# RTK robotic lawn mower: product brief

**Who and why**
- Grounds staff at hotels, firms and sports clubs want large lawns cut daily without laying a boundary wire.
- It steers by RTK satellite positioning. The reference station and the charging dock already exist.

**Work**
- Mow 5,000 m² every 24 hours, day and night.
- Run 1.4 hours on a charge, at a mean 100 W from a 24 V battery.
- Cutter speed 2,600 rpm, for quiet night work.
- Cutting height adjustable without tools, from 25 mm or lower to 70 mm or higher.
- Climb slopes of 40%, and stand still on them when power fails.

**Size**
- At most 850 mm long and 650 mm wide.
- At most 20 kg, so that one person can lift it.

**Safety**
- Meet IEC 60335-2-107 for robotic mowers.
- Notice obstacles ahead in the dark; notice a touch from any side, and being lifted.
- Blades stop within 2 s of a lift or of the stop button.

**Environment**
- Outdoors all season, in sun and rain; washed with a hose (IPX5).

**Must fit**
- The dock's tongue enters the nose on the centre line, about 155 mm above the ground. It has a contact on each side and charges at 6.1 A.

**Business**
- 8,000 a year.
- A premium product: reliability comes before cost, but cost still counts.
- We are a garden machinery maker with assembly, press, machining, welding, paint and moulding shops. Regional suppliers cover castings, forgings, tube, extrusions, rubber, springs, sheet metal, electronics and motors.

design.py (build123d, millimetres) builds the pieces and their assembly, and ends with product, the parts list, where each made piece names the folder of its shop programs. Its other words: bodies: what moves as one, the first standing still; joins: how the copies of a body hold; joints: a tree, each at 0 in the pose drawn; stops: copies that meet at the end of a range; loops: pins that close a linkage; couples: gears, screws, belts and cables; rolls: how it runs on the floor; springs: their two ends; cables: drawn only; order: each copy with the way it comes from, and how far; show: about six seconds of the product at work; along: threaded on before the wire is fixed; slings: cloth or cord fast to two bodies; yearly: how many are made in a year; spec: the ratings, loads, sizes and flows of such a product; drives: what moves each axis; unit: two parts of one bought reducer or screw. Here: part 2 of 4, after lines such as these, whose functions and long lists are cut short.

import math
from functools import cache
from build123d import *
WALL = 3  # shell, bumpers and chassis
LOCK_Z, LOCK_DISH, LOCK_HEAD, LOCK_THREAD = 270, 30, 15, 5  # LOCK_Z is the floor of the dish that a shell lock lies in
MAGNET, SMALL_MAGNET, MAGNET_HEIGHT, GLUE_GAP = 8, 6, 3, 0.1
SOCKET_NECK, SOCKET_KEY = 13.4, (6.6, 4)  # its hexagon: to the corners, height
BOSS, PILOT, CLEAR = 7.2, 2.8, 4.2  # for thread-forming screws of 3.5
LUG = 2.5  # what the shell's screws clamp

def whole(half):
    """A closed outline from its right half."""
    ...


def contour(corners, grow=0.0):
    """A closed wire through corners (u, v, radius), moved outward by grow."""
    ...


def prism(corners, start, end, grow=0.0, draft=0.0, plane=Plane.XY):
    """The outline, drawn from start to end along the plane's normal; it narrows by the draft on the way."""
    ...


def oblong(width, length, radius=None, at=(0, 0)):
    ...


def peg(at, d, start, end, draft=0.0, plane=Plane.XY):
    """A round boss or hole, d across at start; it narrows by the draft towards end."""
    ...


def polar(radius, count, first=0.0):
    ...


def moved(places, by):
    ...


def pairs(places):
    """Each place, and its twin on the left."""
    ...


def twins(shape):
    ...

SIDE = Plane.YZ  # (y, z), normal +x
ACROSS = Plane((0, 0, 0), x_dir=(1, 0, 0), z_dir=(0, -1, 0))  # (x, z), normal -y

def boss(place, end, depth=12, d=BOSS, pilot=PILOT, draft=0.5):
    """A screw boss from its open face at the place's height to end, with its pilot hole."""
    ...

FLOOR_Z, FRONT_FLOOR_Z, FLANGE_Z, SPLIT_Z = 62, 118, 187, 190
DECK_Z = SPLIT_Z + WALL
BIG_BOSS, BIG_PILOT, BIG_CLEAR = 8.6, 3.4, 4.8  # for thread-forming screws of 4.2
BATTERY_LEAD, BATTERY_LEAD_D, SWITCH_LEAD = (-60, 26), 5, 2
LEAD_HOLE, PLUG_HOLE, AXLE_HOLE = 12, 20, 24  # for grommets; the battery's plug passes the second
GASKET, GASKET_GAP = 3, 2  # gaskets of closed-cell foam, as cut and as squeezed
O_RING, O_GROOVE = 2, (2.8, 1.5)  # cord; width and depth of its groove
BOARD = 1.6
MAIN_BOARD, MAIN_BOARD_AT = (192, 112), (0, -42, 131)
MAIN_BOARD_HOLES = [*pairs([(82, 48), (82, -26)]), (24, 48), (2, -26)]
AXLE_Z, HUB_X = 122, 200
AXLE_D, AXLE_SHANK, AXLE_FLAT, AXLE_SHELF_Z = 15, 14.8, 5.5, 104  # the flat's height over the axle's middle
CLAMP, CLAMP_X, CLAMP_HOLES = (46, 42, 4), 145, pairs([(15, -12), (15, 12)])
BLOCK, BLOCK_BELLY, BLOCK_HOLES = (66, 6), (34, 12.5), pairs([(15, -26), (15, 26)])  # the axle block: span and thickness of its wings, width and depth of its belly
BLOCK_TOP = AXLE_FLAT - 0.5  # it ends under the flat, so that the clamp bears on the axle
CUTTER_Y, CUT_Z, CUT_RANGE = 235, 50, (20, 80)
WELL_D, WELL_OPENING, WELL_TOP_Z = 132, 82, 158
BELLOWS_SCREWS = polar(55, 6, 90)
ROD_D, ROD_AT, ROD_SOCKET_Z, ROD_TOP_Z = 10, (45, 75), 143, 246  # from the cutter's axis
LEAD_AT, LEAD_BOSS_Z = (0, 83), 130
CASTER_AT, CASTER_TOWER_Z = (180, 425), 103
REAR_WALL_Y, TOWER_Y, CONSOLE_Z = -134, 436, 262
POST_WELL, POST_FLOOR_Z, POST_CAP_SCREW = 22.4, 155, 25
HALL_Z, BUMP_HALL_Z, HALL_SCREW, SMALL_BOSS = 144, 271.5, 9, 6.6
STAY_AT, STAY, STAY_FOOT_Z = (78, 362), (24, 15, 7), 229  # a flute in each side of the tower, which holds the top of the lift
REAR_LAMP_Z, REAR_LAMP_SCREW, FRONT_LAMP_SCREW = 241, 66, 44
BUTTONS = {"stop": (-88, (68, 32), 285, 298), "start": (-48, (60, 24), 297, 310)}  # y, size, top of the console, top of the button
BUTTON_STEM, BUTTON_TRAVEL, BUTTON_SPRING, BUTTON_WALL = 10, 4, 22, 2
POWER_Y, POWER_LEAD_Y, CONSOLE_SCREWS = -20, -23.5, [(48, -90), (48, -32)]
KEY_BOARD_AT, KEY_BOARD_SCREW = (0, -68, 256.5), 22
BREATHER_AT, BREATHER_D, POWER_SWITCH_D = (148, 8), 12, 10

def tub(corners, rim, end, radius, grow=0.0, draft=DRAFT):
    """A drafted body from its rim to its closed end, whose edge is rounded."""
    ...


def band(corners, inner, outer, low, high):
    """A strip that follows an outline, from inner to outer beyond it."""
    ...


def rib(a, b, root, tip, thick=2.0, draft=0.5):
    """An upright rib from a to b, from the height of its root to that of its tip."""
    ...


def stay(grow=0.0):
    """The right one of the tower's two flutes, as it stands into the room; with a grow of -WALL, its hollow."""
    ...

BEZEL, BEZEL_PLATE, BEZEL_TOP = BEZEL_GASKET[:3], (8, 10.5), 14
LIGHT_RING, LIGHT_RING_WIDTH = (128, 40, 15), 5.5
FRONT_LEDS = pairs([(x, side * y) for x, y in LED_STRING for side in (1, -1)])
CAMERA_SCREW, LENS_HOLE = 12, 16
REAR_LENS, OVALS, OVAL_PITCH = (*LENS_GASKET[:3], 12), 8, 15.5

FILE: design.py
def make_camera_bezel():
    outline = oblong(*BEZEL)
    with BuildPart() as bezel:
        add(prism(outline, GASKET_GAP, BEZEL_TOP, draft=4))
        add(prism(outline, GASKET_GAP, BEZEL_PLATE[0], -3.2, 4), mode=Mode.SUBTRACT)
        add(prism(oblong(*LIGHT_RING), BEZEL_PLATE[1], BEZEL_TOP, 2.2, -3), mode=Mode.SUBTRACT)
        add([peg((x, 0), BOSS, BOARD, BEZEL_PLATE[0] + 1, -0.5) for x in (-FRONT_LAMP_SCREW, FRONT_LAMP_SCREW)])
        add([peg((x, 0), PILOT, BOARD, BEZEL_PLATE[1], 0.5) for x in (-FRONT_LAMP_SCREW, FRONT_LAMP_SCREW)], mode=Mode.SUBTRACT)
        add([peg((0, 0), LENS_HOLE, *BEZEL_PLATE), *(peg(p, 4, *BEZEL_PLATE) for p in FRONT_LEDS)], mode=Mode.SUBTRACT)
    return bezel.part


def make_light_ring():
    with BuildPart() as ring:
        add(prism(oblong(*LIGHT_RING), 0, 3.8, draft=3))
        add(prism(oblong(*LIGHT_RING), 0, 3.8, -LIGHT_RING_WIDTH, -3), mode=Mode.SUBTRACT)
    return ring.part


def make_camera_window():
    with BuildPart() as window:
        add(prism(oblong(*LIGHT_RING), 0, 2.5, -LIGHT_RING_WIDTH - 0.2, 2))
    return window.part


def oval_places():
    return [((k - (OVALS - 1) / 2) * OVAL_PITCH, 0) for k in range(OVALS)]


def make_rear_lens():
    *outline, top = REAR_LENS
    with BuildPart() as lens:
        add(tub(oblong(*outline), GASKET_GAP, top, 2.5, draft=2))
        add(prism(oblong(*outline), GASKET_GAP, top - 2, -2.4, 2), mode=Mode.SUBTRACT)
        add([peg((x, 0), BOSS, BOARD, top - 1, -0.5) for x in (-REAR_LAMP_SCREW, REAR_LAMP_SCREW)])
        add([peg((x, 0), PILOT, BOARD, BOARD + 9, 0.5) for x in (-REAR_LAMP_SCREW, REAR_LAMP_SCREW)], mode=Mode.SUBTRACT)
        with BuildSketch(Plane.XY.offset(top)):
            with Locations(*oval_places()):
                SlotOverall(14.4, 9)
                SlotOverall(10.4, 5, mode=Mode.SUBTRACT)
        extrude(amount=1)
    return lens.part


CONSOLE, CONSOLE_Y, CONSOLE_WALL = (82, 98, 12), -60, 2.5


def make_console():
    riser_y, (width, length), riser_top, _ = BUTTONS["start"]
    steps = [(oblong(*CONSOLE, (0, CONSOLE_Y)), BUTTONS["stop"][2] - CONSOLE_Z), (oblong(width + 15, length + 15, 10, (0, riser_y)), riser_top - CONSOLE_Z)]
    with BuildPart() as console:
        for outline, top in steps:
            add(tub(outline, 0, top, CONSOLE_WALL, draft=1))
        for x, y in pairs(CONSOLE_SCREWS):
            add(prism(oblong(22, 11, 4, (x - math.copysign(5, x), y)), 0, LUG).cut(peg((x, y), CLEAR, 0, LUG)))
        for outline, top in steps:
            add(prism(outline, 0, top - CONSOLE_WALL, -CONSOLE_WALL, 1), mode=Mode.SUBTRACT)
        for y, size, top, _ in BUTTONS.values():
            add(prism(oblong(*size, 7, (0, y)), top - CONSOLE_Z - CONSOLE_WALL, top - CONSOLE_Z, 0.3), mode=Mode.SUBTRACT)
        add(peg((0, POWER_Y), POWER_SWITCH_D, steps[0][1] - CONSOLE_WALL, steps[0][1]), mode=Mode.SUBTRACT)
    return console.part


def button(name):
    """A cap with a flange under the console's roof, and a stem that carries its magnet down to the chassis wall."""
    _, (width, length), roof, top = BUTTONS[name]
    high, stem_end = top - roof + CONSOLE_WALL, CONSOLE_Z + BUTTON_TRAVEL - roof + CONSOLE_WALL
    crown = lambda z, grow: Solid.make_loft([Plane.XY.offset(z - 5) * contour(oblong(width, length, 7), grow - (z - 5) * math.tan(math.radians(1))), Plane.XY.offset(z) * contour(oblong(width - 9, length - 6, 4), grow * 0.6)], ruled=True)
    with BuildPart() as cap:
        add([prism(oblong(width, length, 7), -2, 0, 1.6), prism(oblong(width, length, 7), 0, high - 5, draft=1), crown(high, 0)])
        add([prism(oblong(width, length, 7), -2, high - 5 - BUTTON_WALL, -BUTTON_WALL, 1), crown(high - BUTTON_WALL, -BUTTON_WALL - 0.4)], mode=Mode.SUBTRACT)
        add(peg((0, 0), BUTTON_STEM, stem_end, high - 1, -0.5))
        add([peg((0, 0), SMALL_MAGNET + GLUE_GAP, stem_end, stem_end + MAGNET_HEIGHT), peg((0, 0), 5.4, stem_end + MAGNET_HEIGHT, high - BUTTON_WALL, 0.5)], mode=Mode.SUBTRACT)
    return cap.part


def make_stop_button():
    return button("stop")


def make_start_button():
    return button("start")


def section(points):
    """A profile of (radius, z) corners, to be revolved about Z."""
    return Face(Wire.make_polygon([(r, 0, z) for r, z in points]))


def coil(outer, wire, length):
    with BuildPart() as spring:
        revolve(section([(outer / 2 - wire, 0), (outer / 2, 0), (outer / 2, length), (outer / 2 - wire, length)]), Axis.Z)
    return spring.part


BUTTON_COIL = (13.6, 0.9, BUTTON_SPRING)  # outside, wire, fitted length


def make_button_spring():
    return coil(*BUTTON_COIL)


# ---------------------------------------------------------------- Shell posts
SHELL_SWAY, SHELL_LIFT = 10, 6
PLUNGER_D, PLUNGER_TOP_Z, POST_SPRING_Z = 13.4, 206, 198
SPIGOT, SPIGOT_PITCH, SPIGOT_THREAD = 11, 3.6, 0.8  # root, pitch and height of the round thread that each end of the spring screws on to
SPIGOT_LENGTH = PLUNGER_TOP_Z - POST_SPRING_Z
BALL_D, BALL_Z, BALL_COLLAR, COLLAR_DROP = 14, 251, 18, (7, 9)
POST_WIRE = 3  # the four springs give 7 N a mm sideways, so the shell leans 2 on a slope of 45 %
POST_COIL = (SPIGOT + 2 * POST_WIRE, POST_WIRE, BALL_Z - COLLAR_DROP[1] - POST_SPRING_Z)
POST_TILT = round(math.degrees(math.asin(SHELL_SWAY / (BALL_Z - PLUNGER_TOP_Z))), 1)
POST_GRIP = 0.2  # by how much the free coil is narrower than the root of its threads, so that it doesn't unscrew
POST_HOME = (150, 130)  # the angles at which spring and ball stand when they are screwed home
POST_EAR, POST_O_RING = 3.5, 25
POST_RIM_Z = BALL_Z - COLLAR_DROP[0]
POST_CUP = round(BALL_COLLAR * math.cos(math.radians(POST_TILT)) + 2 * (POST_RIM_Z - PLUNGER_TOP_Z) * math.sin(math.radians(POST_TILT)) + 0.1, 1)
BOOT_WALL, BOOT_GROOVE = 1, (POST_CUP / 2 + 1.5, POST_RIM_Z - 6, POST_RIM_Z - 3)  # radius of the groove in the cup, from, to
BOOT_FOLDS = [(24, -4), (18, -1), (20.5, 3)]  # radius, and height over the ball's centre
LIFT_COIL = (20.6, 1.3, DECK_Z - POST_FLOOR_Z - WALL)
SOCKET_TOP_Z, SOCKET_SKIRT, SOCKET_BEAD, SOCKET_SHOULDER = LOCK_Z - WALL, 4, 0.36, 8
LOCK_LENGTH, LOCK_HEAD_HEIGHT, LOCK_SLOT = 9, 3, (2.5, 1.5)
INSERT_WALL = 0.5


def spigot(plane):
    """The round thread that a post spring screws on to; its ridge lies between the coils."""
    with BuildSketch(plane) as rope:
        with Locations((SPIGOT_THREAD / 2, 0)):
            Circle((SPIGOT + SPIGOT_THREAD) / 2)
    return Solid.extrude_linear_with_rotation(rope.sketch.face(), plane.origin, plane.z_dir * SPIGOT_LENGTH, 360 * SPIGOT_LENGTH / SPIGOT_PITCH)


def o_groove(bore, face, way):
    """The section of a face groove for an O-ring of that bore; it is sunk towards way."""
    cord, (wide, deep) = (bore + O_RING) / 2, O_GROOVE
    return section([(cord - wide / 2, face), (cord - wide / 2, face + way * deep), (cord + wide / 2, face + way * deep), (cord + wide / 2, face)])


def make_post_plunger():
    r, flange, pocket, seat = PLUNGER_D / 2, LIFT_COIL[0] / 2, (MAGNET + GLUE_GAP) / 2, POST_SPRING_Z - POST_FLOOR_Z
    thread = spigot(Plane.XY.offset(seat))
    with BuildPart() as plunger:
        revolve(section([(0, MAGNET_HEIGHT), (pocket, MAGNET_HEIGHT), (pocket, 0), (flange, 0), (flange, WALL), (r, WALL), (r - 0.36, seat), (0, seat)]), Axis.Z)
        add(thread)
        add(peg((0, 0), 7.2, seat + SPIGOT_LENGTH, 6, 0.5), mode=Mode.SUBTRACT)
    return plunger.part


def make_post_cap():
    """Its sleeve guides the plunger and ends the lift; its cup ends the ball's sway. The O-ring under it and the boot over it keep the well dry."""
    sleeve, rim, (groove, low, high) = POST_FLOOR_Z + WALL + SHELL_LIFT - DECK_Z, POST_RIM_Z - DECK_Z, BOOT_GROOVE
    with BuildPart() as cap:
        add([peg((0, 0), POST_CUP + 6.8, 0, POST_EAR), prism(oblong(13, 2 * POST_CAP_SCREW + 11, 3), 0, POST_EAR)])
        add([rib((x, -POST_CAP_SCREW - 2.5), (x, POST_CAP_SCREW + 2.5), POST_EAR - 1, POST_EAR + 6) for x in (-5.2, 5.2)])
        add([peg((0, y), CLEAR, 0, POST_EAR) for y in (-POST_CAP_SCREW, POST_CAP_SCREW)], mode=Mode.SUBTRACT)
        add([peg((0, 0), 17.6, 0, sleeve, 0.5), peg((0, 0), POST_CUP + 5.6, POST_EAR, rim, 0.8)])
        add([peg((0, 0), POST_CUP, rim, POST_EAR, 0.8), peg((0, 0), PLUNGER_D + 0.25, sleeve, POST_EAR, 0.5)], mode=Mode.SUBTRACT)
        revolve(o_groove(POST_O_RING, 0, 1), Axis.Z, mode=Mode.SUBTRACT)
        revolve(section([(r, z - DECK_Z) for r, z in ((groove, low), (groove + 2, low), (groove + 2, high), (groove, high))]), Axis.Z, mode=Mode.SUBTRACT)
    return cap.part


def make_post_boot():
    """About the ball's centre. Its bead sits in the cup's groove, and its neck is stretched over the socket's."""
    (groove, low, high), neck = BOOT_GROOVE, SOCKET_NECK / 2 - 0.2
    cup, low, high = groove + 0.7, low - BALL_Z + 0.2, high - BALL_Z - 0.2
    with BuildPart() as boot:
        with BuildSketch(Plane.XZ):
            with BuildLine():
                Polyline((cup, low), (cup, POST_RIM_Z - BALL_Z), *BOOT_FOLDS, (neck, SOCKET_SHOULDER + 0.2), (neck, SOCKET_TOP_Z - BALL_Z - SOCKET_KEY[1] - 0.3))
                offset(amount=BOOT_WALL, side=Side.RIGHT)
            make_face()
            Polygon((groove - 0.2, low), (cup + 0.5, low), (cup + 0.5, high), (groove - 0.2, high), align=None)
        revolve(axis=Axis.Z)
    return boot.part


def ball_core(start=-COLLAR_DROP[1] - SPIGOT_LENGTH):
    return peg((0, 0), 5.4, 3.5, start, -0.5, SIDE)


def make_post_ball():
    """It lies along X, with the ball's centre at the origin."""
    neck, (near, far) = 4.2, COLLAR_DROP
    thread = spigot(SIDE.offset(-far - SPIGOT_LENGTH))
    with BuildPart() as ball:
        with BuildSketch():
            Polygon((-far, 0), (0, 0), (0, neck), (-near, neck), (-near, BALL_COLLAR / 2), (-far, BALL_COLLAR / 2), align=None)
        revolve(axis=Axis.X)
        Sphere(BALL_D / 2)
        add(thread)
        add(ball_core(), mode=Mode.SUBTRACT)
    return ball.part


def make_post_socket():
    """Its mouth is a bead that snaps under the ball, and its top a hexagon that the shell holds."""
    r, top, neck, (corner, height) = BALL_D / 2 + 0.05, SOCKET_TOP_Z - BALL_Z, SOCKET_NECK / 2, SOCKET_KEY
    with BuildPart() as socket:
        revolve(section([(0, -SOCKET_SKIRT), (r + 2, -SOCKET_SKIRT), (r + 1.8, 2.5), (neck + 0.05, SOCKET_SHOULDER), (neck, top - height), (0, top - height)]), Axis.Z)
        add(prism(polar(corner, 6), top - height, top, draft=1))
        Sphere(r, mode=Mode.SUBTRACT)
        revolve(section([(0, -SOCKET_SKIRT), (r + 0.1, -SOCKET_SKIRT), (r - SOCKET_BEAD, -2.8), (r - SOCKET_BEAD, 0), (0, 0)]), Axis.Z, mode=Mode.SUBTRACT)
        add(peg((0, 0), LOCK_THREAD + 2 * INSERT_WALL, top - 7.3, top), mode=Mode.SUBTRACT)
    return socket.part


def make_post_spring():
    """The ridges of its two threads lie between its turns."""
    (outer, wire, length), (spring_home, ball_home) = POST_COIL, POST_HOME
    ends = ((0, 0), (length - SPIGOT_LENGTH, ball_home + 90))
    ridges = [spigot(Plane(Pos(0, 0, z) * Rot(0, 0, angle - spring_home))) for z, angle in ends]
    tube = coil(outer, wire - POST_GRIP / 2, length)
    with BuildPart() as spring:
        add(tube)
        add(ridges, mode=Mode.SUBTRACT)
    return spring.part


def make_lift_spring():
    return coil(*LIFT_COIL)


def make_shell_lock():
    r, head = LOCK_THREAD / 2, LOCK_HEAD / 2
    with BuildPart() as lock:
        revolve(section([(0, -LOCK_LENGTH), (r, -LOCK_LENGTH), (r, 0), (head, 0), (head, LOCK_HEAD_HEIGHT - 0.8), (head - 0.8, LOCK_HEAD_HEIGHT), (0, LOCK_HEAD_HEIGHT)]), Axis.Z)
        with Locations((0, 0, LOCK_HEAD_HEIGHT)):
            Box(LOCK_HEAD + 1, LOCK_SLOT[0], 2 * LOCK_SLOT[1], mode=Mode.SUBTRACT)
    return lock.part


# ---------------------------------------------------------------- Drive wheels: z runs outward along the axle, from the hub's joint face
# Each hub is geared: the motor's rotor turns the sun, the planets' carrier is keyed to the axle, and the ring turns the hub.
# The motor's spring brake holds 0.8 x 7.5 = 6 N m at the wheel; a slope of 45 % asks 4.3.
HUB_BEARING, HUB_SEAL = (AXLE_D, 32, 9, 20.4), (18, 28, 7)  # 6002: bore, outside, width, inner ring; shaft seal
INNER_BEARING_Z, OUTER_BEARING_Z, HUB_SEAT = -7, 42, HUB_BEARING[1] - 0.02  # the seats are N7
AXLE_END, JOURNAL_Z, AXLE_COLLAR, STATOR_SEAT = -82, -20, 21, 18
KEYWAY, KEYWAY_FLOOR, WHEEL_LEAD = 5, 0.5, 4.5  # one open groove takes the lead, with its plugs on, and the keys
SLEEVE, RETAINING_GAP = (HUB_SEAL[0], 24.5), 0.04  # the seal's track: outside, length; the play of a glued seat
MOTOR_SPAN, STATOR, ROTOR, BRAKE = (5, 33), (80, 10, 20), (88, 8, 27), (50, 8, 22)  # outside, from, to
ROTOR_TUBE, ROTOR_FLATS = (22.1, 28), 26  # inside, outside; across the flats that drive the sun
REDUCTION, GEAR_RING, SUN_D, PLANETS = 7.5, (110, 79, 27.5, 42), 33.6, (34.5, 35, 9)  # ring: outside, inside, from, to; planets: place, large step, small step
HUB_END_Z, HUB_RIBS, HUB_RIB = 46, 6, (3, 3)  # the end wall, and the thickness and height of its ribs, which key the ring
HUB_FLANGE, HUB_FLANGE_Z, LID_FLANGE_Z, HUB_WALL = 144, 6.5, -4.5, 3.5
LID_SCREWS, WHEEL_SCREWS = polar(65.5, 5, 36), polar(65.5, 5)
RIM_R, TYRE_R, LUG_R, WHEEL_FACE_Z, RIM_Z = 111, 114, AXLE_Z, 43, 40
WHEEL_CUP_R, WHEEL_FLANGE, SNAP_Z, COVER_SNAP, SNAP = 72, 4, 34, 0.6, 0.45
COVER_TAB, COVER_KEY = 25, (90, 98, 1.4)  # width of a spring tab; from, to and thickness of a rib that keys the cover
HUB_O_RING, END_PLAY = 115, 0.2
LUGS, LUG_SIZE, LOBES = 16, (13, 17), 5
LOBE = [(77, -21, 12), (106, -12.5, 11), (106, 12.5, 11), (77, 21, 12)]  # radius, angle, corner
LOBE_FIELD, LOBE_FIELD_DEPTH = [(76, -19, 3), (98, -14, 7), (98, 14, 7), (76, 19, 3)], 0.4
COVER_PROFILE = [(107, 45.4), (80, 48.5), (64, 52.5), (54, 58.5), (48, 61.5)]
CAP_R, CAP_SKIRT_R, CAP_Z, TRIM_WALL = 47, 43, 59.5, 2.2


AXLE_TIP, AXLE_FLAT_LENGTH = OUTER_BEARING_Z + HUB_BEARING[2], CLAMP[0] + 0.3


def axle_profile():
    r, shank, seat, collar, inner, outer = AXLE_D / 2, AXLE_SHANK / 2, STATOR_SEAT / 2, AXLE_COLLAR / 2, INNER_BEARING_Z + HUB_BEARING[2], OUTER_BEARING_Z - END_PLAY
    return [(shank - 0.6, AXLE_END), (shank, AXLE_END + 1.5), (shank, JOURNAL_Z - 1), (r, JOURNAL_Z), (r, inner), (seat, inner), (seat, inner + 1), (collar, inner + 1),
            (collar, MOTOR_SPAN[0]), (seat, MOTOR_SPAN[0]), (seat, outer - 1), (seat - 0.4, outer), (r, outer), (r, AXLE_TIP - 1), (r - 0.6, AXLE_TIP)]


def make_wheel_axle():
    with BuildPart() as axle:
        revolve(section([(0, AXLE_END), *axle_profile(), (0, AXLE_TIP)]), Axis.Z)
        with Locations((-KEYWAY_FLOOR, 0, AXLE_END)):
            Box(AXLE_COLLAR, KEYWAY, AXLE_TIP - AXLE_END, align=(Align.MAX, Align.CENTER, Align.MIN), mode=Mode.SUBTRACT)
        with Locations((-AXLE_FLAT, 0, CLAMP_X - HUB_X)):
            Box(4, AXLE_D, AXLE_FLAT_LENGTH, align=(Align.MAX, Align.CENTER, Align.CENTER), mode=Mode.SUBTRACT)
    return axle.part


SLEEVE_BORE, SLEEVE_LEAD_IN = AXLE_D + RETAINING_GAP, (0.5, 1.5)


def make_seal_sleeve():
    """It goes on after the lid and opens the seal's lip with its lead-in; it also covers the groove from the bearing to inside the chassis."""
    (outside, length), (drop, run), bore = SLEEVE, SLEEVE_LEAD_IN, SLEEVE_BORE / 2
    r = outside / 2
    with BuildPart() as sleeve:
        revolve(section([(bore + 0.3, 0), (r - drop, 0), (r, run), (r, length - run), (r - drop, length), (bore + 0.3, length), (bore, length - 0.3), (bore, 0.3)]), Axis.Z)
    return sleeve.part


BLOCK_SEAT, BLOCK_THREAD = AXLE_SHANK + 0.1, 10


def make_axle_block():
    """About the axle, which lies along X. Block and clamp grip it metal on metal, and the wings spread its torque."""
    (span, wing), (belly, depth), play = BLOCK, BLOCK_BELLY, (BLOCK_SEAT - AXLE_SHANK) / 2
    half = [(belly / 2, -depth, 3), (belly / 2, BLOCK_TOP - wing, 1.5), (span / 2, BLOCK_TOP - wing, 1), (span / 2, BLOCK_TOP, 1)]
    with BuildPart() as block:
        with BuildSketch(SIDE):
            add(Face(contour([*half, *((-y, *more) for y, *more in half[::-1])])))
            with Locations((0, play)):
                Circle(BLOCK_SEAT / 2, mode=Mode.SUBTRACT)
                Rectangle(BLOCK_SEAT, BLOCK_TOP, align=(Align.CENTER, Align.MIN), mode=Mode.SUBTRACT)
        extrude(amount=CLAMP[0] / 2, both=True)
        add([peg(p, BIG_CLEAR, BLOCK_TOP, BLOCK_TOP - wing) for p in BLOCK_HOLES] + [peg(p, 4, BLOCK_TOP, BLOCK_TOP - BLOCK_THREAD) for p in CLAMP_HOLES], mode=Mode.SUBTRACT)
    return block.part


def make_axle_clamp():
    with BuildPart() as clamp:
        with BuildSketch():
            RectangleRounded(*CLAMP[:2], 4)
            with Locations(*CLAMP_HOLES):
                Circle(BIG_CLEAR / 2, mode=Mode.SUBTRACT)
        extrude(amount=CLAMP[2])
    return clamp.part


HUB_BORE = GEAR_RING[0] + RETAINING_GAP


def hub_profile(stock=0.0):
    """The hub's section; with stock, as it is cast."""
    bore, seat, end, shoulder, taper = HUB_BORE / 2, HUB_SEAT / 2, OUTER_BEARING_Z + HUB_BEARING[2], GEAR_RING[3] - stock, stock * 1.8
    inside = [(0, end + 1), (seat - 3.2, end + 1), (seat - 3, end - stock), (seat - stock - taper / 2, end - stock), (seat - stock, OUTER_BEARING_Z), (seat + 3, OUTER_BEARING_Z), (seat + 4, HUB_END_Z),
              (bore - 3.5, HUB_END_Z), (bore - 2.5, shoulder), (bore - stock - taper, shoulder), (bore - stock, -stock), (HUB_FLANGE / 2 + stock, -stock)]
    return inside + [(HUB_FLANGE / 2 + stock / 2, HUB_FLANGE_Z), (bore + HUB_WALL + 0.5, HUB_FLANGE_Z), (bore + HUB_WALL - 0.3, HUB_END_Z - 1), (bore - 1, HUB_END_Z + WALL), (seat + 4, HUB_END_Z + WALL), (seat + 3.4, end + 2), (seat + 1.5, end + 4), (0, end + 4)]


def hub_ribs(play=0.0):
    thick, high = HUB_RIB
    return [rib(a, b, HUB_END_Z + 0.5, HUB_END_Z - high - play, thick + 2 * play, 3) for a, b in zip(polar(HUB_SEAT / 2 + 2, HUB_RIBS), polar(HUB_BORE / 2 - 1.5, HUB_RIBS))]


def make_hub(stock=0.0):
    with BuildPart() as hub:
        revolve(section(hub_profile(stock)), Axis.Z)
        add(hub_ribs())
        if not stock:
            add([peg(p, 4, 0, HUB_FLANGE_Z) for p in LID_SCREWS + WHEEL_SCREWS], mode=Mode.SUBTRACT)
    return hub.part

def lid_profile(stock=0.0):
    spigot, seat, seal, taper = HUB_BORE / 2 - 0.02, HUB_SEAT / 2, HUB_SEAL[1] / 2, stock * 0.7
    top, end = INNER_BEARING_Z + HUB_BEARING[2], INNER_BEARING_Z - HUB_SEAL[2] - 2
    cord, (wide, deep) = (HUB_O_RING + O_RING) / 2, O_GROOVE
    groove = [(cord + side * (wide / 2 + (z + deep / 2) * 0.1), z) for side, z in ((1, stock), (1, -deep), (-1, -deep), (-1, stock))]
    return [(seal - stock - taper, end), (seal + 3, end), (seal + 3.4, INNER_BEARING_Z - 3), (seat + 3.4, INNER_BEARING_Z - 2), (seat + 4, -3.5), (spigot - 1, -3.5), (spigot, LID_FLANGE_Z), (HUB_FLANGE / 2 - 0.2, LID_FLANGE_Z),
            (HUB_FLANGE / 2, stock), *groove, (spigot + stock + taper / 2, stock), (spigot + stock, 2.4), (spigot - 0.6 + stock, 3), (spigot - 3, 3), (spigot - 3.5, -0.5), (seat + 3.6, -0.5), (seat + 3.3, top), (seat + 0.5 - stock, top), (seat - stock, top - 0.5),
            (seat - stock - taper, INNER_BEARING_Z + stock), (seal - stock, INNER_BEARING_Z + stock)]


GATE_LAND = HUB_FLANGE / 2 - 1.2  # the flat on the lid's rim that it is fed through


def make_hub_lid(stock=0.0):
    with BuildPart() as lid:
        revolve(section(lid_profile(stock)), Axis.Z)
        add(prism(oblong(10, 40, at=(GATE_LAND + 5, 0)), 1, LID_FLANGE_Z, draft=-1), mode=Mode.SUBTRACT)
        add([peg(p, 4.7, 1, LID_FLANGE_Z, 2) for p in LID_SCREWS], mode=Mode.SUBTRACT)
    return lid.part


def cover_keys(root, tip, play=0.0):
    start, end, thick = COVER_KEY
    return [rib(a, b, root, tip, thick + 2 * play) for a, b in zip(polar(start - 2 * play, LOBES), polar(end + 2 * play, LOBES))]


def cover_tab():
    """The section of a spring tab, whose barb catches behind the wheel's bead."""
    tip = WHEEL_CUP_R - 0.3
    skirt = tip - COVER_SNAP
    return [(skirt - 1.5, SNAP_Z - 4), (skirt - 0.2, SNAP_Z - 4), (tip, SNAP_Z - 0.6), (tip, SNAP_Z), (skirt, SNAP_Z + COVER_SNAP), (skirt, SNAP_Z + 3), (tip, WHEEL_FACE_Z - 2), (tip + 0.09, 49.5), (skirt - 1.7, 49.5)]


def make_wheel():
    cup, seat, flange, under = WHEEL_CUP_R, HUB_BORE / 2 + HUB_WALL + 0.7, HUB_FLANGE_Z + WHEEL_FLANGE, WHEEL_FACE_Z - WALL
    pocket = [(80, -13, 3), (101, -24, 3), (101, 24, 3), (80, 13, 3)]
    with BuildPart() as wheel:
        revolve(section([(seat, HUB_FLANGE_Z), (cup + 2, HUB_FLANGE_Z), (cup + 2.8, under), (RIM_R - 6, under), (RIM_R - 3.2, RIM_Z - 2), (RIM_R - 2.5, 0), (RIM_R + 0.4, 0), (RIM_R, RIM_Z), (RIM_R - 5, WHEEL_FACE_Z),
                         (cup, WHEEL_FACE_Z), (cup - 0.2, SNAP_Z + 2.6), (cup - 0.2 - COVER_SNAP, SNAP_Z + COVER_SNAP), (cup - 0.2, SNAP_Z), (cup - 0.7, flange), (seat + 0.1, flange)]), Axis.Z)
        for inner, outer in zip(polar(cup + 1.5, 2 * LOBES, 18), polar(RIM_R - 2, 2 * LOBES, 18)):
            add(rib(inner, outer, under + 0.5, 8, 2.2))
        for k in range(LOBES):
            add(prism(pocket, WHEEL_FACE_Z - 1.4, WHEEL_FACE_Z, draft=-45).rotate(Axis.Z, (k + 0.5) * 360 / LOBES), mode=Mode.SUBTRACT)
        add(cover_keys(WHEEL_FACE_Z, WHEEL_FACE_Z - 2, 0.2), mode=Mode.SUBTRACT)
        add([peg(p, 4.5, HUB_FLANGE_Z, flange) for p in WHEEL_SCREWS], mode=Mode.SUBTRACT)
    return wheel.part


def make_tyre():
    middle, (thick, wide) = RIM_Z / 2, LUG_SIZE
    with BuildPart() as tyre:
        revolve(section([(RIM_R + 0.4, 0), (TYRE_R - 0.2, 0), (TYRE_R + 0.2, middle), (TYRE_R - 0.2, RIM_Z), (RIM_R, RIM_Z)]), Axis.Z)
        lugs = []
        for row, way in enumerate((1, -1)):
            lug = prism([(TYRE_R - 1.5, -thick / 2), (LUG_R - 0.1, -thick / 2 + 2.5), (LUG_R - 0.1, thick / 2 - 2.5), (TYRE_R - 1.5, thick / 2)], middle, middle + way * (wide + 2), draft=1)
            lugs += [lug.rotate(Axis.Z, (k + row / 2) * 360 / LUGS) for k in range(LUGS)]
        add(lugs)
    return tyre.part


def make_wheel_cover():
    lobes = [(r * math.cos(math.radians(a + 360 * k / LOBES)), r * math.sin(math.radians(a + 360 * k / LOBES)), corner) for k in range(LOBES) for r, a, corner in LOBE]
    foot, top = WHEEL_FACE_Z, COVER_PROFILE[-1][1]

    def dome(down):
        line = Edge.make_spline([(r - down * 0.3, 0, z - down) for r, z in COVER_PROFILE])
        return Solid.revolve(Face(Wire([line, *Wire.make_polygon([line @ 1, (0, 0, top - down), (0, 0, foot - 1), ((line @ 0).X, 0, foot - 1), line @ 0], close=False).edges()])), 360, Axis.Z)

    fields = [prism(LOBE_FIELD, foot, top).rotate(Axis.Z, k * 360 / LOBES).cut(dome(LOBE_FIELD_DEPTH)) for k in range(LOBES)]
    taper = prism(oblong(20, COVER_TAB, at=(WHEEL_CUP_R, 0)), 50, SNAP_Z - 5, draft=2)
    tab = (Solid.revolve(section(cover_tab()), 60, Axis.Z).rotate(Axis.Z, -30) & taper).solid()
    with BuildPart() as room:
        add(dome(TRIM_WALL) & prism(lobes, foot - 0.5, top, -TRIM_WALL, 2))
        add(peg((0, 0), 2 * WHEEL_CUP_R, CAP_Z - TRIM_WALL, top), mode=Mode.SUBTRACT)
    with BuildPart() as cover:
        add(dome(0) & prism(lobes, foot, top + 1, draft=2))
        add(fields, mode=Mode.SUBTRACT)
        add(room.part, mode=Mode.SUBTRACT)
        for k in range(LOBES):
            add(tab.rotate(Axis.Z, k * 360 / LOBES))
        add(cover_keys(foot + 2.4, foot - 1.7))
        add([peg((0, 0), 2 * CAP_R + 0.8, CAP_Z, top + 1), peg((0, 0), 2 * CAP_SKIRT_R + 0.2, CAP_Z - TRIM_WALL - 1, CAP_Z)], mode=Mode.SUBTRACT)
    return cover.part


def make_wheel_cap():
    r, hook = CAP_SKIRT_R, -TRIM_WALL - 0.1
    with BuildPart() as cap:
        revolve(section([(0, 0.2), (r - 6, 0.2), (r - 5, 0.6), (r - 1.9, 0.6), (r - 1.6, hook - 3.5), (r - 0.3, hook - 3.5), (r + 0.1 + SNAP, hook - 0.6), (r + 0.1 + SNAP, hook), (r, hook), (r, 0), (CAP_R, 0), (CAP_R, 1.6), (CAP_R - 1.2, 3), (r - 4, 3), (r - 6, 2.2), (0, 2.2)]), Axis.Z)
    return cap.part


def axle_key(floor, start, end):
    """A key that reaches from a bore on the axle down into its groove."""
    top = STATOR_SEAT / 2 + 0.5
    return prism(oblong(top - floor, KEYWAY - 0.05, at=(-(top + floor) / 2, 0)), start, end)


def make_hub_stator():
    (outside, start, end), (first, last), bore, sleeve, cup = STATOR, MOTOR_SPAN, (STATOR_SEAT + RETAINING_GAP) / 2, ROTOR_TUBE[0] / 2 - 0.05, BRAKE[0] / 2 + 1
    with BuildPart() as stator:
        revolve(section([(bore, first), (cup + 3, first), (cup + 3, start), (outside / 2, start), (outside / 2, end), (cup, end), (cup, BRAKE[1]), (sleeve, BRAKE[1]), (sleeve, last), (bore, last)]), Axis.Z)
        with BuildSketch(Plane.XY.offset(start - 3)):
            with PolarLocations(outside / 2 - 6, 18, 10):
                Rectangle(8, 8)
        extrude(amount=end - start + 6)  # the coils
        add(axle_key(KEYWAY_FLOOR + 0.1, first, end))  # the lead ends in it
    return stator.part


def make_hub_brake():
    """The spring brake inside the stator; its disc rides on the rotor's tube."""
    (outside, start, end), sleeve, tube = BRAKE, ROTOR_TUBE[0] / 2 - 0.05, ROTOR_TUBE[1] / 2 + 0.3
    return turned([(sleeve, start), (outside / 2, start), (outside / 2, end), (tube, end), (tube, end - 7), (sleeve, end - 7)])


def sun_seat(play=0.0):
    """The end of the rotor's tube, with its two flats."""
    span = ROTOR[2], MOTOR_SPAN[1]
    return peg((0, 0), ROTOR_TUBE[1] + play, *span) & prism(oblong(ROTOR_FLATS + play, SUN_D), *span)


def make_hub_rotor():
    (outside, start, end), (bore, tube), magnets = ROTOR, ROTOR_TUBE, STATOR[0] / 2 + 0.5
    with BuildPart() as rotor:
        revolve(section([(0, BRAKE[2] - 6), (tube / 2, BRAKE[2] - 6), (tube / 2, end - 3), (magnets, end - 3), (magnets, start), (outside / 2, start), (outside / 2, end), (0, end)]), Axis.Z)
        add(sun_seat())
        add(peg((0, 0), bore, start, MOTOR_SPAN[1]), mode=Mode.SUBTRACT)
    return rotor.part


def make_reducer_sun():
    with BuildPart() as sun:
        add(peg((0, 0), SUN_D, ROTOR[2], MOTOR_SPAN[1]))
        add(sun_seat(RETAINING_GAP), mode=Mode.SUBTRACT)
    return sun.part


def make_reducer_carrier():
    """With its three stepped planets."""
    (place, large, small), (_, inside, start, end), foot, bore = PLANETS, GEAR_RING, MOTOR_SPAN[1] + 0.2, (STATOR_SEAT + RETAINING_GAP) / 2
    with BuildPart() as carrier:
        revolve(section([(bore, foot), (SUN_D / 2, foot), (SUN_D / 2, end - 3.5), (inside / 2 - 0.4, end - 3.5), (inside / 2 - 0.4, end - 0.4), (bore, end - 0.4)]), Axis.Z)
        add([step for p in polar(place, 3) for step in (peg(p, large, start + 1.5, foot + 1), peg(p, small, foot, end - 1))])
        add(axle_key(STATOR_SEAT / 2 - 4, foot, end - 0.4))
    return carrier.part


def make_reducer_ring():
    """The gear ring with its cover, and a collar that is notched for the hub's ribs."""
    outside, inside, start, end = GEAR_RING
    r, teeth = outside / 2, MOTOR_SPAN[1] + 1.7
    with BuildPart() as gear:
        revolve(section([(SUN_D / 2 + 0.5, start), (r, start), (r, end - 0.6), (r - 0.6, end), (r - 5, end), (r - 5, HUB_END_Z - 0.5), (r - 11, HUB_END_Z - 0.5), (r - 11, end),
                         (inside / 2, end), (inside / 2, teeth), (r - 2, teeth), (r - 2, start + 1), (SUN_D / 2 + 0.5, start + 1)]), Axis.Z)
        add(hub_ribs(0.2), mode=Mode.SUBTRACT)
    return gear.part


# ---------------------------------------------------------------- Cutter and lift: about the cutter's axis, z from the blades
CUT_WIDTH, BLADES, BLADE, BLADE_EYE, BLADE_BEVEL = 300, 5, (35, 18, 0.6), (9, 5.8), 2  # the eye's distance from the heel and its size
BLADE_PIVOT = math.sqrt((CUT_WIDTH / 2) ** 2 - (BLADE[1] / 2) ** 2) - BLADE[0] + BLADE_EYE[0]
DISC_R, DISC_Z, DISC_TOP_Z, DISC_PILOT, DISC_SCREWS = 136, 1, 16, 14, polar(18, 3, 60)
BLADE_SCREW = (10, 2.2, 5.5, 1.2, 6)  # head, its height, shoulder, its length, length of the M4 thread
BLADE_SCREW_RELIEF = (3.1, 1.1)
CUTTER_HUB, CUTTER_SHAFT, SET_SCREW_Z = (48, 25, 20, 35), 8, 30.5  # flange, its top, boss, its top
GUARD_BEARING, GUARD_Z = (8, 22, 7, 12.5), -4  # 608
MOULDED_GRIP = 0.08  # of a plastic seat on its bearing or bush
GUARD, GUARD_SCREWS = (200, 18, 1.5), polar(19, 3)
CUP_D, CUP_Z, ARM_Z, CARRIER_TOP_Z, SLEEVE_Z = 77, 39, 142, 158, 123
CUTTER_MOTOR, MOTOR_SCREWS = (60, 62), polar(21, 4, 45)
SHIELD, BELLOWS_LIP, BELLOWS_GAP = (74, 14, 1.5), 1.5, 1.2
BELLOWS_FOLDS, BELLOWS_R = 6, (40.5, 47.5)
NUT_D, NUT_Z, NUT_LENGTH, LEAD_D, LEAD_PITCH = 12, 127, 10, 8, 1.25  # M8
HOME_AT, MOTOR_O_RING = (27, 96), 51
ARM_RIBS = (14, 48, 70)  # where they leave the cup, in degrees
ROD_BUSH = (ROD_D + 0.05, 12, 6, 18)  # bore as fitted, outside, length, flange
BRIDGE_Z, BRIDGE_WALL = CARRIER_TOP_Z + CUT_RANGE[1], 3.5  # from the floor
GEARMOTOR_HOLES = [(x, y) for x in (-9, 9) for y in (-8, 25)]  # worm gear motor 46 x 32
LEAD_JOURNAL, LEAD_HEAD, LEAD_HEAD_Z, LEAD_SET_Z = (5, 7), 14, (221, 237.5), 231.5
LEAD_FOOT_Z = LEAD_BOSS_Z + 1
ROD_LENGTH = ROD_TOP_Z - FRONT_FLOOR_Z - WALL


def make_blade():
    length, width, thick = BLADE
    with BuildPart() as blade:
        with BuildSketch(Plane.YZ.offset(-BLADE_EYE[0])):
            Polygon((-width / 2, 0), (width / 2, 0), (width / 2 - BLADE_BEVEL, thick), (BLADE_BEVEL - width / 2, thick), align=None)
        extrude(amount=length)
        Hole(BLADE_EYE[1] / 2)
    return blade.part


def make_blade_screw():
    (head, height, shoulder, length, thread), (neck, relief) = BLADE_SCREW, BLADE_SCREW_RELIEF
    with BuildPart() as screw:
        revolve(section([(0, -height), (head / 2 - 0.7, -height), (head / 2, 0.7 - height), (head / 2, 0), (shoulder / 2, 0), (shoulder / 2, length), (neck / 2, length), (neck / 2, length + relief), (2, length + relief), (2, length + thread), (0, length + thread)]), Axis.Z)
        with Locations((0, 0, -height)):
            Box(head + 1, 1.2, 2.2, mode=Mode.SUBTRACT)
    return screw.part


def make_cutter_disc():
    top = DISC_TOP_Z + WALL
    with BuildPart() as disc:
        revolve(section([(DISC_PILOT / 2, DISC_TOP_Z), (46, DISC_TOP_Z), (110, DISC_Z), (DISC_R - 0.2, DISC_Z), (DISC_R, DISC_Z + 7), (DISC_R - 2.4, DISC_Z + 7), (DISC_R - 2.8, DISC_Z + WALL), (110.4, DISC_Z + WALL), (46.4, top), (DISC_PILOT / 2, top)]), Axis.Z)
        web = prism([(50, top - 2), (108, DISC_Z + 2), (DISC_R - 1.5, DISC_Z + 2), (DISC_R - 1.5, DISC_Z + 6.5), (50, top - 0.9)], -1, 1, plane=ACROSS)
        add([web.rotate(Axis.Z, k * 180 / BLADES) for k in range(2 * BLADES)])
        add([peg(p, 10.5, DISC_Z + 1, DISC_Z + 9.5, 1) for p in polar(BLADE_PIVOT, BLADES)])
        add([peg(p, 4 + 2 * INSERT_WALL, DISC_Z, DISC_Z + 7.5) for p in polar(BLADE_PIVOT, BLADES)] + [peg(p, 4.5, DISC_TOP_Z, top) for p in DISC_SCREWS], mode=Mode.SUBTRACT)
    return disc.part


CUTTER_BORE_Z, SHAFT_TIP_Z, SHAFT_COLLAR = 20.5, 21.5, 12  # the centre screw draws the hub up against the collar of the motor's shaft
CENTRE_SCREW, CENTRE_HOLE, SHAFT_THREAD, DRILL_POINT = 35, 4.5, 11, 140


def cutter_hub_profile():
    flange, flange_top, hub, top = CUTTER_HUB
    spigot, pilot, seat, shoulder, tip = GUARD_BEARING[0] / 2, DISC_PILOT / 2 - 0.1, DISC_TOP_Z + WALL, GUARD_Z + GUARD_BEARING[2], GUARD_Z + 0.3
    return [(spigot - 0.4, tip), (spigot, tip + 0.4), (spigot, shoulder), (6, shoulder), (6, 12), (pilot, 13), (pilot, seat), (flange / 2, seat), (flange / 2, flange_top), (hub / 2, flange_top), (hub / 2, top - 0.5), (hub / 2 - 0.5, top)]


def make_cutter_hub():
    (_, flange_top, hub, top), seat, profile = CUTTER_HUB, DISC_TOP_Z + WALL, cutter_hub_profile()
    cone = CUTTER_SHAFT / 2 / math.tan(math.radians(DRILL_POINT / 2))
    with BuildPart() as part:
        revolve(section([(0, profile[0][1]), *profile, (CUTTER_SHAFT / 2 + 0.4, top), (CUTTER_SHAFT / 2, top - 0.4), (CUTTER_SHAFT / 2, CUTTER_BORE_Z), (0, CUTTER_BORE_Z - cone)]), Axis.Z)
        add([peg((0, 0), CENTRE_HOLE, GUARD_Z, CUTTER_BORE_Z), peg((0, SET_SCREW_Z), 4, 0, hub, plane=SIDE), *(peg(p, 4, seat, flange_top) for p in DISC_SCREWS)], mode=Mode.SUBTRACT)
    return part.part


def make_guard_hub():
    seat, width = (GUARD_BEARING[1] - MOULDED_GRIP) / 2, GUARD_BEARING[2]
    with BuildPart() as hub:
        revolve(section([(seat, 0), (24, 0), (23.9, WALL), (seat + 3, WALL), (seat + 2.8, width + 2.5), (9, width + 2.5), (9, width), (seat, width)]), Axis.Z)
        add([peg(p, BOSS, 1, width + 2.5, 0.5) for p in GUARD_SCREWS])
        add([peg(p, PILOT, 0, width + 2.5, 0.5) for p in GUARD_SCREWS], mode=Mode.SUBTRACT)
    return hub.part


def holed_disc(outside, bore, thick, holes, d):
    with BuildPart() as disc:
        with BuildSketch():
            Circle(outside / 2)
            Circle(bore / 2, mode=Mode.SUBTRACT)
            with Locations(*holes):
                Circle(d / 2, mode=Mode.SUBTRACT)
        extrude(amount=thick)
    return disc.part


def make_protective_plate():
    return holed_disc(*GUARD, GUARD_SCREWS, CLEAR)


def make_motor_shield():
    return holed_disc(*SHIELD, MOTOR_SCREWS, 4.5)


def make_motor_carrier():
    (rod_x, rod_y), floor, plate = ROD_AT, CUP_Z + WALL, ARM_Z + 3.5
    arm = whole([(0, 0), (CUP_D / 2 - 2, 0), (rod_x - 3, 36), (rod_x + 16, rod_y + 4, 12), (HOME_AT[0] + 5, HOME_AT[1] + 10, 8), (0, HOME_AT[1] + 10)])
    rib_top, knee = CARRIER_TOP_Z - 2, (13.5, rod_y - 12)
    roots = [polar(CUP_D / 2 - 1.5, 1, angle)[0] for angle in ARM_RIBS]
    with BuildPart() as carrier:
        add([peg((0, 0), CUP_D, ARM_Z, CUP_Z, 0.7), peg((0, 0), CUP_D, ARM_Z, rib_top + 0.5, 0.7), prism(arm, ARM_Z, plate)])
        for x, flange in ((-rod_x, 0), (rod_x, 1)):
            add([peg((x, rod_y), ROD_D + 7, ARM_Z + 1, end, 0.5) for end in (SLEEVE_Z + flange, CARRIER_TOP_Z - flange)])
        # Six ribs take a knock on the disc from the cup to the sleeves
        for a, b in (*zip(roots, (ROD_AT, ROD_AT, knee)), (knee, ROD_AT)):
            add(twins(rib(a, b, plate - 1, rib_top, 2.4)))
        add(rib((-knee[0] - 1.5, knee[1]), (knee[0] + 1.5, knee[1]), plate - 1, rib_top, 2.4))
        add(peg(BELLOWS_SCREWS[0], BOSS + 2, ARM_Z, plate, -1), mode=Mode.SUBTRACT)  # for a boss of the chassis
        add([peg(LEAD_AT, NUT_D + 8, ARM_Z + 1, NUT_Z, 0.5), peg(HOME_AT, 10, plate - 1, CARRIER_TOP_Z - 2, 0.5), *(peg(p, 9, CUP_Z - BELLOWS_GAP, CUP_Z + 1) for p in MOTOR_SCREWS)])
        add(peg((0, 0), CUP_D - 2 * WALL + 0.4, CARRIER_TOP_Z, floor, 0.7), mode=Mode.SUBTRACT)
        add([peg((0, 0), 20.2, CUP_Z, floor), *(peg(p, 4.5, CUP_Z - BELLOWS_GAP, floor) for p in MOTOR_SCREWS)], mode=Mode.SUBTRACT)
        revolve(o_groove(MOTOR_O_RING, floor, -1), Axis.Z, mode=Mode.SUBTRACT)
        # The right rod guides, in two bushes; the left one only stops the carrier turning
        for x, play in ((-rod_x, 0.4), (rod_x, 1)):
            add([peg((x, rod_y), ROD_D + play, ARM_Z, end, -0.5) for end in (SLEEVE_Z, CARRIER_TOP_Z)], mode=Mode.SUBTRACT)
        add([peg(ROD_AT, ROD_BUSH[1] - MOULDED_GRIP, end, end + way * ROD_BUSH[2]) for end, way in ((SLEEVE_Z, 1), (CARRIER_TOP_Z, -1))], mode=Mode.SUBTRACT)
        add([peg(LEAD_AT, NUT_D, NUT_Z, ARM_Z), peg(LEAD_AT, LEAD_HEAD + 1.3, NUT_Z + NUT_LENGTH, plate, -0.7)], mode=Mode.SUBTRACT)
        add([peg(HOME_AT, SMALL_MAGNET + GLUE_GAP, CARRIER_TOP_Z - 5, CARRIER_TOP_Z, -0.7), peg(HOME_AT, 5, CARRIER_TOP_Z - 5, plate - 1, 0.5)], mode=Mode.SUBTRACT)
    return carrier.part


def make_bellows():
    (inner, outer), wall, low, high = BELLOWS_R, 1.3, CUP_Z - BELLOWS_GAP, WELL_TOP_Z - CUT_Z - BELLOWS_GAP
    pitch = (high - low - 6) / BELLOWS_FOLDS
    folds = [(outer if k % 2 else inner, low + 3 + k * pitch / 2 + land) for k in range(2 * BELLOWS_FOLDS + 1) for land in (-0.6, 0.6)]
    with BuildPart() as bellows:
        revolve(section([(28, low), (inner, low), *folds[1:-1], (inner, high), (50, high), (50, high + BELLOWS_LIP), (inner - wall * 1.5, high + BELLOWS_LIP), *((r - wall * 1.5, z) for r, z in folds[-2:0:-1]), (inner - wall * 1.5, low + BELLOWS_LIP), (28, low + BELLOWS_LIP)]), Axis.Z)
    return bellows.part


def make_bellows_ring():
    with BuildPart() as ring:
        revolve(section([(44.5, 0), (61.5, 0), (61.3, -8), (59.3, -8), (59, -LUG), (44.5, -LUG)]), Axis.Z)
        add([peg(p, 7.5, 0, BELLOWS_GAP) for p in BELLOWS_SCREWS])
        add([peg(p, CLEAR, -LUG, BELLOWS_GAP) for p in BELLOWS_SCREWS], mode=Mode.SUBTRACT)
    return ring.part


ROD_THREAD = 10


def make_guide_rod():
    r = ROD_D / 2
    with BuildPart() as rod:
        revolve(section([(0, 0), (r - 0.6, 0), (r, 0.6), (r, ROD_LENGTH - 0.6), (r - 0.6, ROD_LENGTH), (0, ROD_LENGTH)]), Axis.Z)
        add([peg((0, 0), 4, 0, ROD_THREAD), peg((0, 0), 4, ROD_LENGTH - ROD_THREAD, ROD_LENGTH)], mode=Mode.SUBTRACT)
    return rod.part


def make_lift_bridge():
    """About the cutter's axis, with its underside on z = 0. Its two forks take the flutes of the lid, which so holds the rods upright."""
    (rod_x, rod_y), socket, fork = ROD_AT, ROD_TOP_Z - BRIDGE_Z, (STAY_AT[0] - 4.5, STAY_AT[1] - CUTTER_Y)
    outline = whole([(0, rod_y - 14), (rod_x + 13, rod_y - 14, 10), (rod_x + 13, rod_y + 22, 20), (fork[0], fork[1] - 15, 4), (fork[0], fork[1] + 15, 4), (fork[0] - 20, fork[1] + 15, 8), (rod_x - 15, rod_y + 40, 8), (0, rod_y + 40)])
    with BuildPart() as bridge:
        add(prism(outline, 0, BRIDGE_WALL))
        add(band(outline, -2.2, 0, BRIDGE_WALL, BRIDGE_WALL + 3).cut(prism(oblong(36, 20, at=(0, rod_y + 40)), 0, 10)))
        add(twins(stay(0.2).moved(Pos(0, -CUTTER_Y, -BRIDGE_Z))), mode=Mode.SUBTRACT)
        add([peg(p, ROD_D + 6, 1, socket + WALL, 0.5) for p in pairs([ROD_AT])])
        add([boss((HOME_AT[0], HOME_AT[1] + dy, BRIDGE_WALL + 9), 1, 9, SMALL_BOSS) for dy in (-HALL_SCREW, HALL_SCREW)])
        add([peg(p, ROD_D + 0.1, 0, socket).fuse(peg(p, 4.5, socket, socket + WALL)) for p in pairs([ROD_AT])], mode=Mode.SUBTRACT)
        add([peg(LEAD_AT, 10.4, 0, BRIDGE_WALL), *(peg(p, 3.4, 0, BRIDGE_WALL) for p in moved(GEARMOTOR_HOLES, LEAD_AT))], mode=Mode.SUBTRACT)
    return bridge.part


LEAD_BORE_DEPTH, LEAD_RELIEF = 11, (6.2, 3)


def lead_screw_profile():
    (journal, length), (under, top), r, (relief, wide) = LEAD_JOURNAL, (z - LEAD_FOOT_Z for z in LEAD_HEAD_Z), LEAD_D / 2, LEAD_RELIEF
    return [(journal / 2 - 0.42, -length), (journal / 2 - 0.02, 0.4 - length), (journal / 2 - 0.02, 0), (r - 0.8, 0), (r, 0.8), (r, under - wide), (relief / 2, under - wide), (relief / 2, under), (LEAD_HEAD / 2, under), (LEAD_HEAD / 2, top)]


def make_lead_screw():
    """Its thrust shoulder is on z = 0."""
    profile = lead_screw_profile()
    top = profile[-1][1]
    with BuildPart() as screw:
        revolve(section([(0, profile[0][1]), *profile, (0, top)]), Axis.Z)
        add([peg((0, 0), 6, top - LEAD_BORE_DEPTH, top), peg((0, LEAD_SET_Z - LEAD_FOOT_Z), 3, 0, LEAD_HEAD, plane=SIDE)], mode=Mode.SUBTRACT)
    return screw.part


NUT_FLANGE, NUT_GRIP = (16, 2), 0.08


def make_lift_nut():
    r, (flange, thick) = (NUT_D + NUT_GRIP) / 2, NUT_FLANGE
    with BuildPart() as nut:
        revolve(section([(LEAD_D / 2, -thick), (flange / 2, -thick), (flange / 2, 0), (r, 0), (r, NUT_LENGTH - 1), (r - 0.5, NUT_LENGTH), (LEAD_D / 2, NUT_LENGTH)]), Axis.Z)
    return nut.part


# ---------------------------------------------------------------- Casters: about the swivel, z from the floor
CASTER_R, CASTER_HALF, CASTER_TRAIL = 42, 19, 25
CASTER_BEARING = (8, 16, 5, 10.6)  # 688
FORK_Z, FORK_INSIDE, FORK_OUTSIDE, FORK_BOSS_Z = (96, 100), 21, 25.4, 86
STEM_D, STEM_HEAD, STEM_CLIP = 9.95, (14, 3), (8, 16, 1)  # E-clip DIN 6799: groove, outside, thickness
PIN_D, PIN_HEAD, PIN_CLIP, PIN_HALF = 8.006, (12, 2.5), (7, 14, 0.9), 25  # the pin is ground to the middle of k6


def caster_pin_hole(length):
    return peg((-CASTER_TRAIL, CASTER_R), CASTER_BEARING[0] + 0.2, -length, length, plane=SIDE)


def make_caster_fork():
    under, top = FORK_Z
    side = [(14, top), (-CASTER_TRAIL - 16, top), (-CASTER_TRAIL - 11, CASTER_R - 11, 11), (-CASTER_TRAIL + 9, CASTER_R - 11, 11), (13, under - 8)]
    with BuildPart() as fork:
        add(prism([(-FORK_OUTSIDE, top), (-PIN_HALF + 0.35, 20), (PIN_HALF - 0.35, 20), (FORK_OUTSIDE, top)], -30, 60, plane=ACROSS) & prism(side, -30, 30, plane=SIDE))
        add(prism([(-FORK_INSIDE, under, 3), (-FORK_INSIDE - 0.7, 15), (FORK_INSIDE + 0.7, 15), (FORK_INSIDE, under, 3)], -40, 70, plane=ACROSS), mode=Mode.SUBTRACT)
        add([peg((0, 0), 17.5, under + 1, FORK_BOSS_Z, 0.5), peg((0, 0), 17.5, top, CASTER_TOWER_Z - 1), rib((-FORK_INSIDE - 1, 0), (FORK_INSIDE + 1, 0), under + 1, FORK_BOSS_Z + 2, 2.6)])
        add([peg((0, 0), STEM_D - 0.08, FORK_BOSS_Z, top), peg((0, 0), STEM_D - 0.08, under - 3, FORK_BOSS_Z, -0.6), peg((0, 0), STEM_D - 0.08, under, CASTER_TOWER_Z, -0.6), caster_pin_hole(30)], mode=Mode.SUBTRACT)
    return fork.part


def make_caster_half():
    """One of the two welded halves of a caster wheel; the seam is on z = 0, and a tongue on half of its rim centres it in the other."""
    seat, width, r, half = (CASTER_BEARING[1] - MOULDED_GRIP) / 2, CASTER_BEARING[2], CASTER_R, CASTER_HALF
    with BuildPart() as part:
        with BuildSketch(Plane.XZ):
            with BuildLine():
                TangentArc((r, 0), (r - 12, half), tangent=(0, 1))
                Polyline((r - 12, half), (seat + 0.2, half), (seat, half - 2.1), (seat, half - width), (seat - 1.5, half - width), (seat - 1.4, 0), (seat + 1.5, 0), (seat + 1.8, half - width - 2.5), (seat + 3, half - width - 1.5), (seat + 3.2, half - WALL), (r - 12.5, half - WALL))
                TangentArc((r - WALL, 0), (r - 12.5, half - WALL), tangent=(0, 1))
                Line((r - WALL, 0), (r, 0))
            make_face()
        revolve(axis=Axis.Z)
        rim = r - WALL
        revolve(section([(rim - 1.5, -2), (rim - 0.35, -2), (rim - 0.1, 0), (rim + 0.5, 0), (rim - 0.5, 7), (rim - 1.7, 7)]).rotate(Axis.Z, 10), Axis.Z, 160)
    return part.part


def headed_pin(d, head, length, clip):
    """A pin whose head lies under z = 0, and whose E-clip stands length above it."""
    (head_d, head_h), (groove, _, thick) = head, clip
    with BuildPart() as pin:
        revolve(section([(0, -head_h), (head_d / 2, -head_h), (head_d / 2, 0), (d / 2, 0), (d / 2, length), (groove / 2, length), (groove / 2, length + thick + 0.05), (d / 2, length + thick + 0.05), (d / 2, length + 3.3), (d / 2 - 0.6, length + 4), (0, length + 4)]), Axis.Z)
    return pin.part


STEM_LENGTH = FLANGE_Z + 1.5 - FORK_BOSS_Z
PIN_LENGTH = 2 * PIN_HALF + 0.2


def make_caster_stem():
    return headed_pin(STEM_D, STEM_HEAD, STEM_LENGTH, STEM_CLIP)


def make_caster_pin():
    return headed_pin(PIN_D, PIN_HEAD, PIN_LENGTH, PIN_CLIP)


# ---------------------------------------------------------------- Circuit boards, bare
BOARD_HOLE = 3.8
HALL_BOARD, KEY_BOARD = (26, 28, 2, (-6, 0)), (56, 52, 2, (0, 0))  # width, length, corner, middle
FRONT_LAMP_BOARD, REAR_LAMP_BOARD = (130, 40, 15, (0, 0)), (142, 21, 3, (0, 0))
BOARDS = {
    "main": ((*MAIN_BOARD, 3, (0, 0)), [(*p, BOARD_HOLE) for p in MAIN_BOARD_HOLES]),
    "hall": (HALL_BOARD, [(0, y, BOARD_HOLE) for y in (-HALL_SCREW, HALL_SCREW)]),
    "bump": (HALL_BOARD, [(0, y, BOARD_HOLE) for y in (-HALL_SCREW, HALL_SCREW)]),
    "key": (KEY_BOARD, pairs([(KEY_BOARD_SCREW, 0, BOARD_HOLE)])),
    "front lamp": (FRONT_LAMP_BOARD, [(0, 0, 15), *pairs([(FRONT_LAMP_SCREW, 0, BOARD_HOLE), (CAMERA_SCREW, 0, 3.2)])]),
    "rear lamp": (REAR_LAMP_BOARD, pairs([(REAR_LAMP_SCREW, 0, BOARD_HOLE)])),
}

MAIN_SOCKETS = {"left wheel": (-66.5, 47), "left Hall": (-42, 50), "cutter": (-6, 47), "right Hall": (36, 50), "right wheel": (51.5, 47),
                "battery": (BATTERY_LEAD[0], 0), "charger": (-89, -12), "lift": (85, 0), "computer": (-16, -51), "lid": (12, -50), "home": (86, -38)}
HALL_SOCKET, KEY_SOCKETS, FRONT_LAMP_SOCKET, REAR_LAMP_SOCKET = (-15.6, 0), {"main": (0, 0), "switch": (14, 18)}, (26, 0), (0, -3)


def bare_board(name):
    (width, length, corner, middle), holes = BOARDS[name]
    with BuildPart() as board:
        with BuildSketch():
            with Locations(middle):
                RectangleRounded(width, length, corner)
            for x, y, d in holes:
                with Locations((x, y)):
                    Circle(d / 2, mode=Mode.SUBTRACT)
        extrude(amount=BOARD)
    return board.part


def make_main_board():
    return bare_board("main")


def make_hall_board():
    return bare_board("hall")


def make_bump_board():
    return bare_board("bump")


def make_key_board():
    return bare_board("key")


def make_front_lamp_board():
    return bare_board("front lamp")


def make_rear_lamp_board():
    return bare_board("rear lamp")


# ---------------------------------------------------------------- Bought units
def turned(points):
    with BuildPart() as part:
        revolve(section(points), Axis.Z)
    return part.part


def ring(inside, outside, width):
    return turned([(inside / 2, 0), (outside / 2, 0), (outside / 2, width), (inside / 2, width)])


def screw(d, length, head, height, crown, point):
    """A screw with a domed head and a driver's recess."""
    r = d / 2
    with BuildPart() as part:
        revolve(section([(0, -length), (r - point[0], -length), (r, point[1] - length), (r, 0), (head / 2, 0), (head / 2, height * 0.3), (head * 0.43, height * 0.65), (crown / 2, height), (0, height)]), Axis.Z)
        with BuildSketch(Plane.XY.offset(height)):
            RegularPolygon(d * 0.34, 6)
        extrude(amount=-height * 0.55, mode=Mode.SUBTRACT)
    return part.part


def make_tapping_screw(d, length):
    return screw(d, length, 1.9 * d, 0.83 * d, 1.3 * d, (0.4 * d, 0.8 * d))


def make_button_screw(length):
    return screw(4, length, 7.6, 2.2, 3.1, (0.45, 0.5))


def make_pan_screw():
    return screw(3, 8, 5.6, 2.4, 3.2, (0.35, 0.35))


def make_set_screw(d, length):
    return turned([(0, -length), (d * 0.39, -length), (d / 2, d * 0.12 - length), (d / 2, 0), (d / 4, 0), (d / 4, -d / 2), (0, -d / 2)])


def make_nut():
    with BuildPart() as nut:
        with BuildSketch():
            RegularPolygon(3.5, 6, major_radius=False)
            Circle(2, mode=Mode.SUBTRACT)
        extrude(amount=3.2)
    return nut.part


def make_stud():
    return turned([(0, 0), (2, 0), (2, 13.5), (1.55, 14), (0, 14)])


def make_o_ring(bore, cord):
    with BuildPart() as part:
        Torus((bore + cord) / 2, cord / 2)
    return part.part


def make_insert(d):
    return turned([(d / 2, -6), (d / 2 + INSERT_WALL, -6), (d / 2 + INSERT_WALL, 0), (d / 2, 0)])


def make_e_clip(groove, outside, thick):
    with BuildPart() as clip:
        with BuildSketch():
            Circle(outside / 2)
            Circle(groove / 2, mode=Mode.SUBTRACT)
            Polygon((0, 0), (outside, -outside * 0.55), (outside, outside * 0.55), align=None, mode=Mode.SUBTRACT)
        extrude(amount=thick)
    return clip.part


def make_magnet(d):
    return turned([(0, 0), (d / 2, 0), (d / 2, MAGNET_HEIGHT), (0, MAGNET_HEIGHT)])


def make_inner_ring(bore, outside, width, inner):
    return ring(bore, inner, width)


def make_outer_ring(bore, outside, width, inner):
    return ring(inner + 0.1, outside, width)


def make_flanged_bush(bore, outside, length, flange):
    return turned([(bore / 2, 1 - length), (outside / 2 - 0.4, 1 - length), (outside / 2, 1.8 - length), (outside / 2, 0), (flange / 2, 0), (flange / 2, 1), (bore / 2 + 0.3, 1), (bore / 2, 0.7)])


def make_shaft_seal():
    r, outer, width = HUB_SEAL[0] / 2, HUB_SEAL[1] / 2, HUB_SEAL[2]
    return turned([(outer - 0.4, 0), (outer, 0.7), (outer, width - 0.7), (outer - 0.4, width), (outer - 1.5, width), (outer - 1.5, 2), (r + 2.1, 2), (r + 2.5, 6), (r + 1.6, 6.6), (r, 5), (r + 1.4, 2), (r + 1.5, 0)])


def make_grommet(hole, bore):
    r, flange = hole / 2, hole / 2 + (2.5 if hole > LEAD_HOLE else 2)
    return turned([(bore / 2, 2), (flange - 0.8, 2), (flange, 1), (flange, 0), (r, 0), (r, -WALL), (flange, -WALL), (flange, -WALL - 1), (flange - 0.8, -WALL - 2), (bore / 2, -WALL - 2)])


def snap_in(d, panel, head, height, length):
    """A round unit whose barb catches behind a panel."""
    r = d / 2
    return turned([(0, -length), (r - 0.3, -length), (r - 0.3, -panel - 3), (r + 0.4, -panel), (r, -panel), (r, 0), (head / 2, 0), (head / 2, height - 0.6), (head / 2 - 0.6, height), (0, height)])


def make_breather():
    return snap_in(BREATHER_D, WALL, 17, 6, 8)


POWER_SWITCH_LENGTH, POWER_KEY, POWER_TRAVEL = 16, (7, 3, -4), 1.5  # its key: across, top, foot
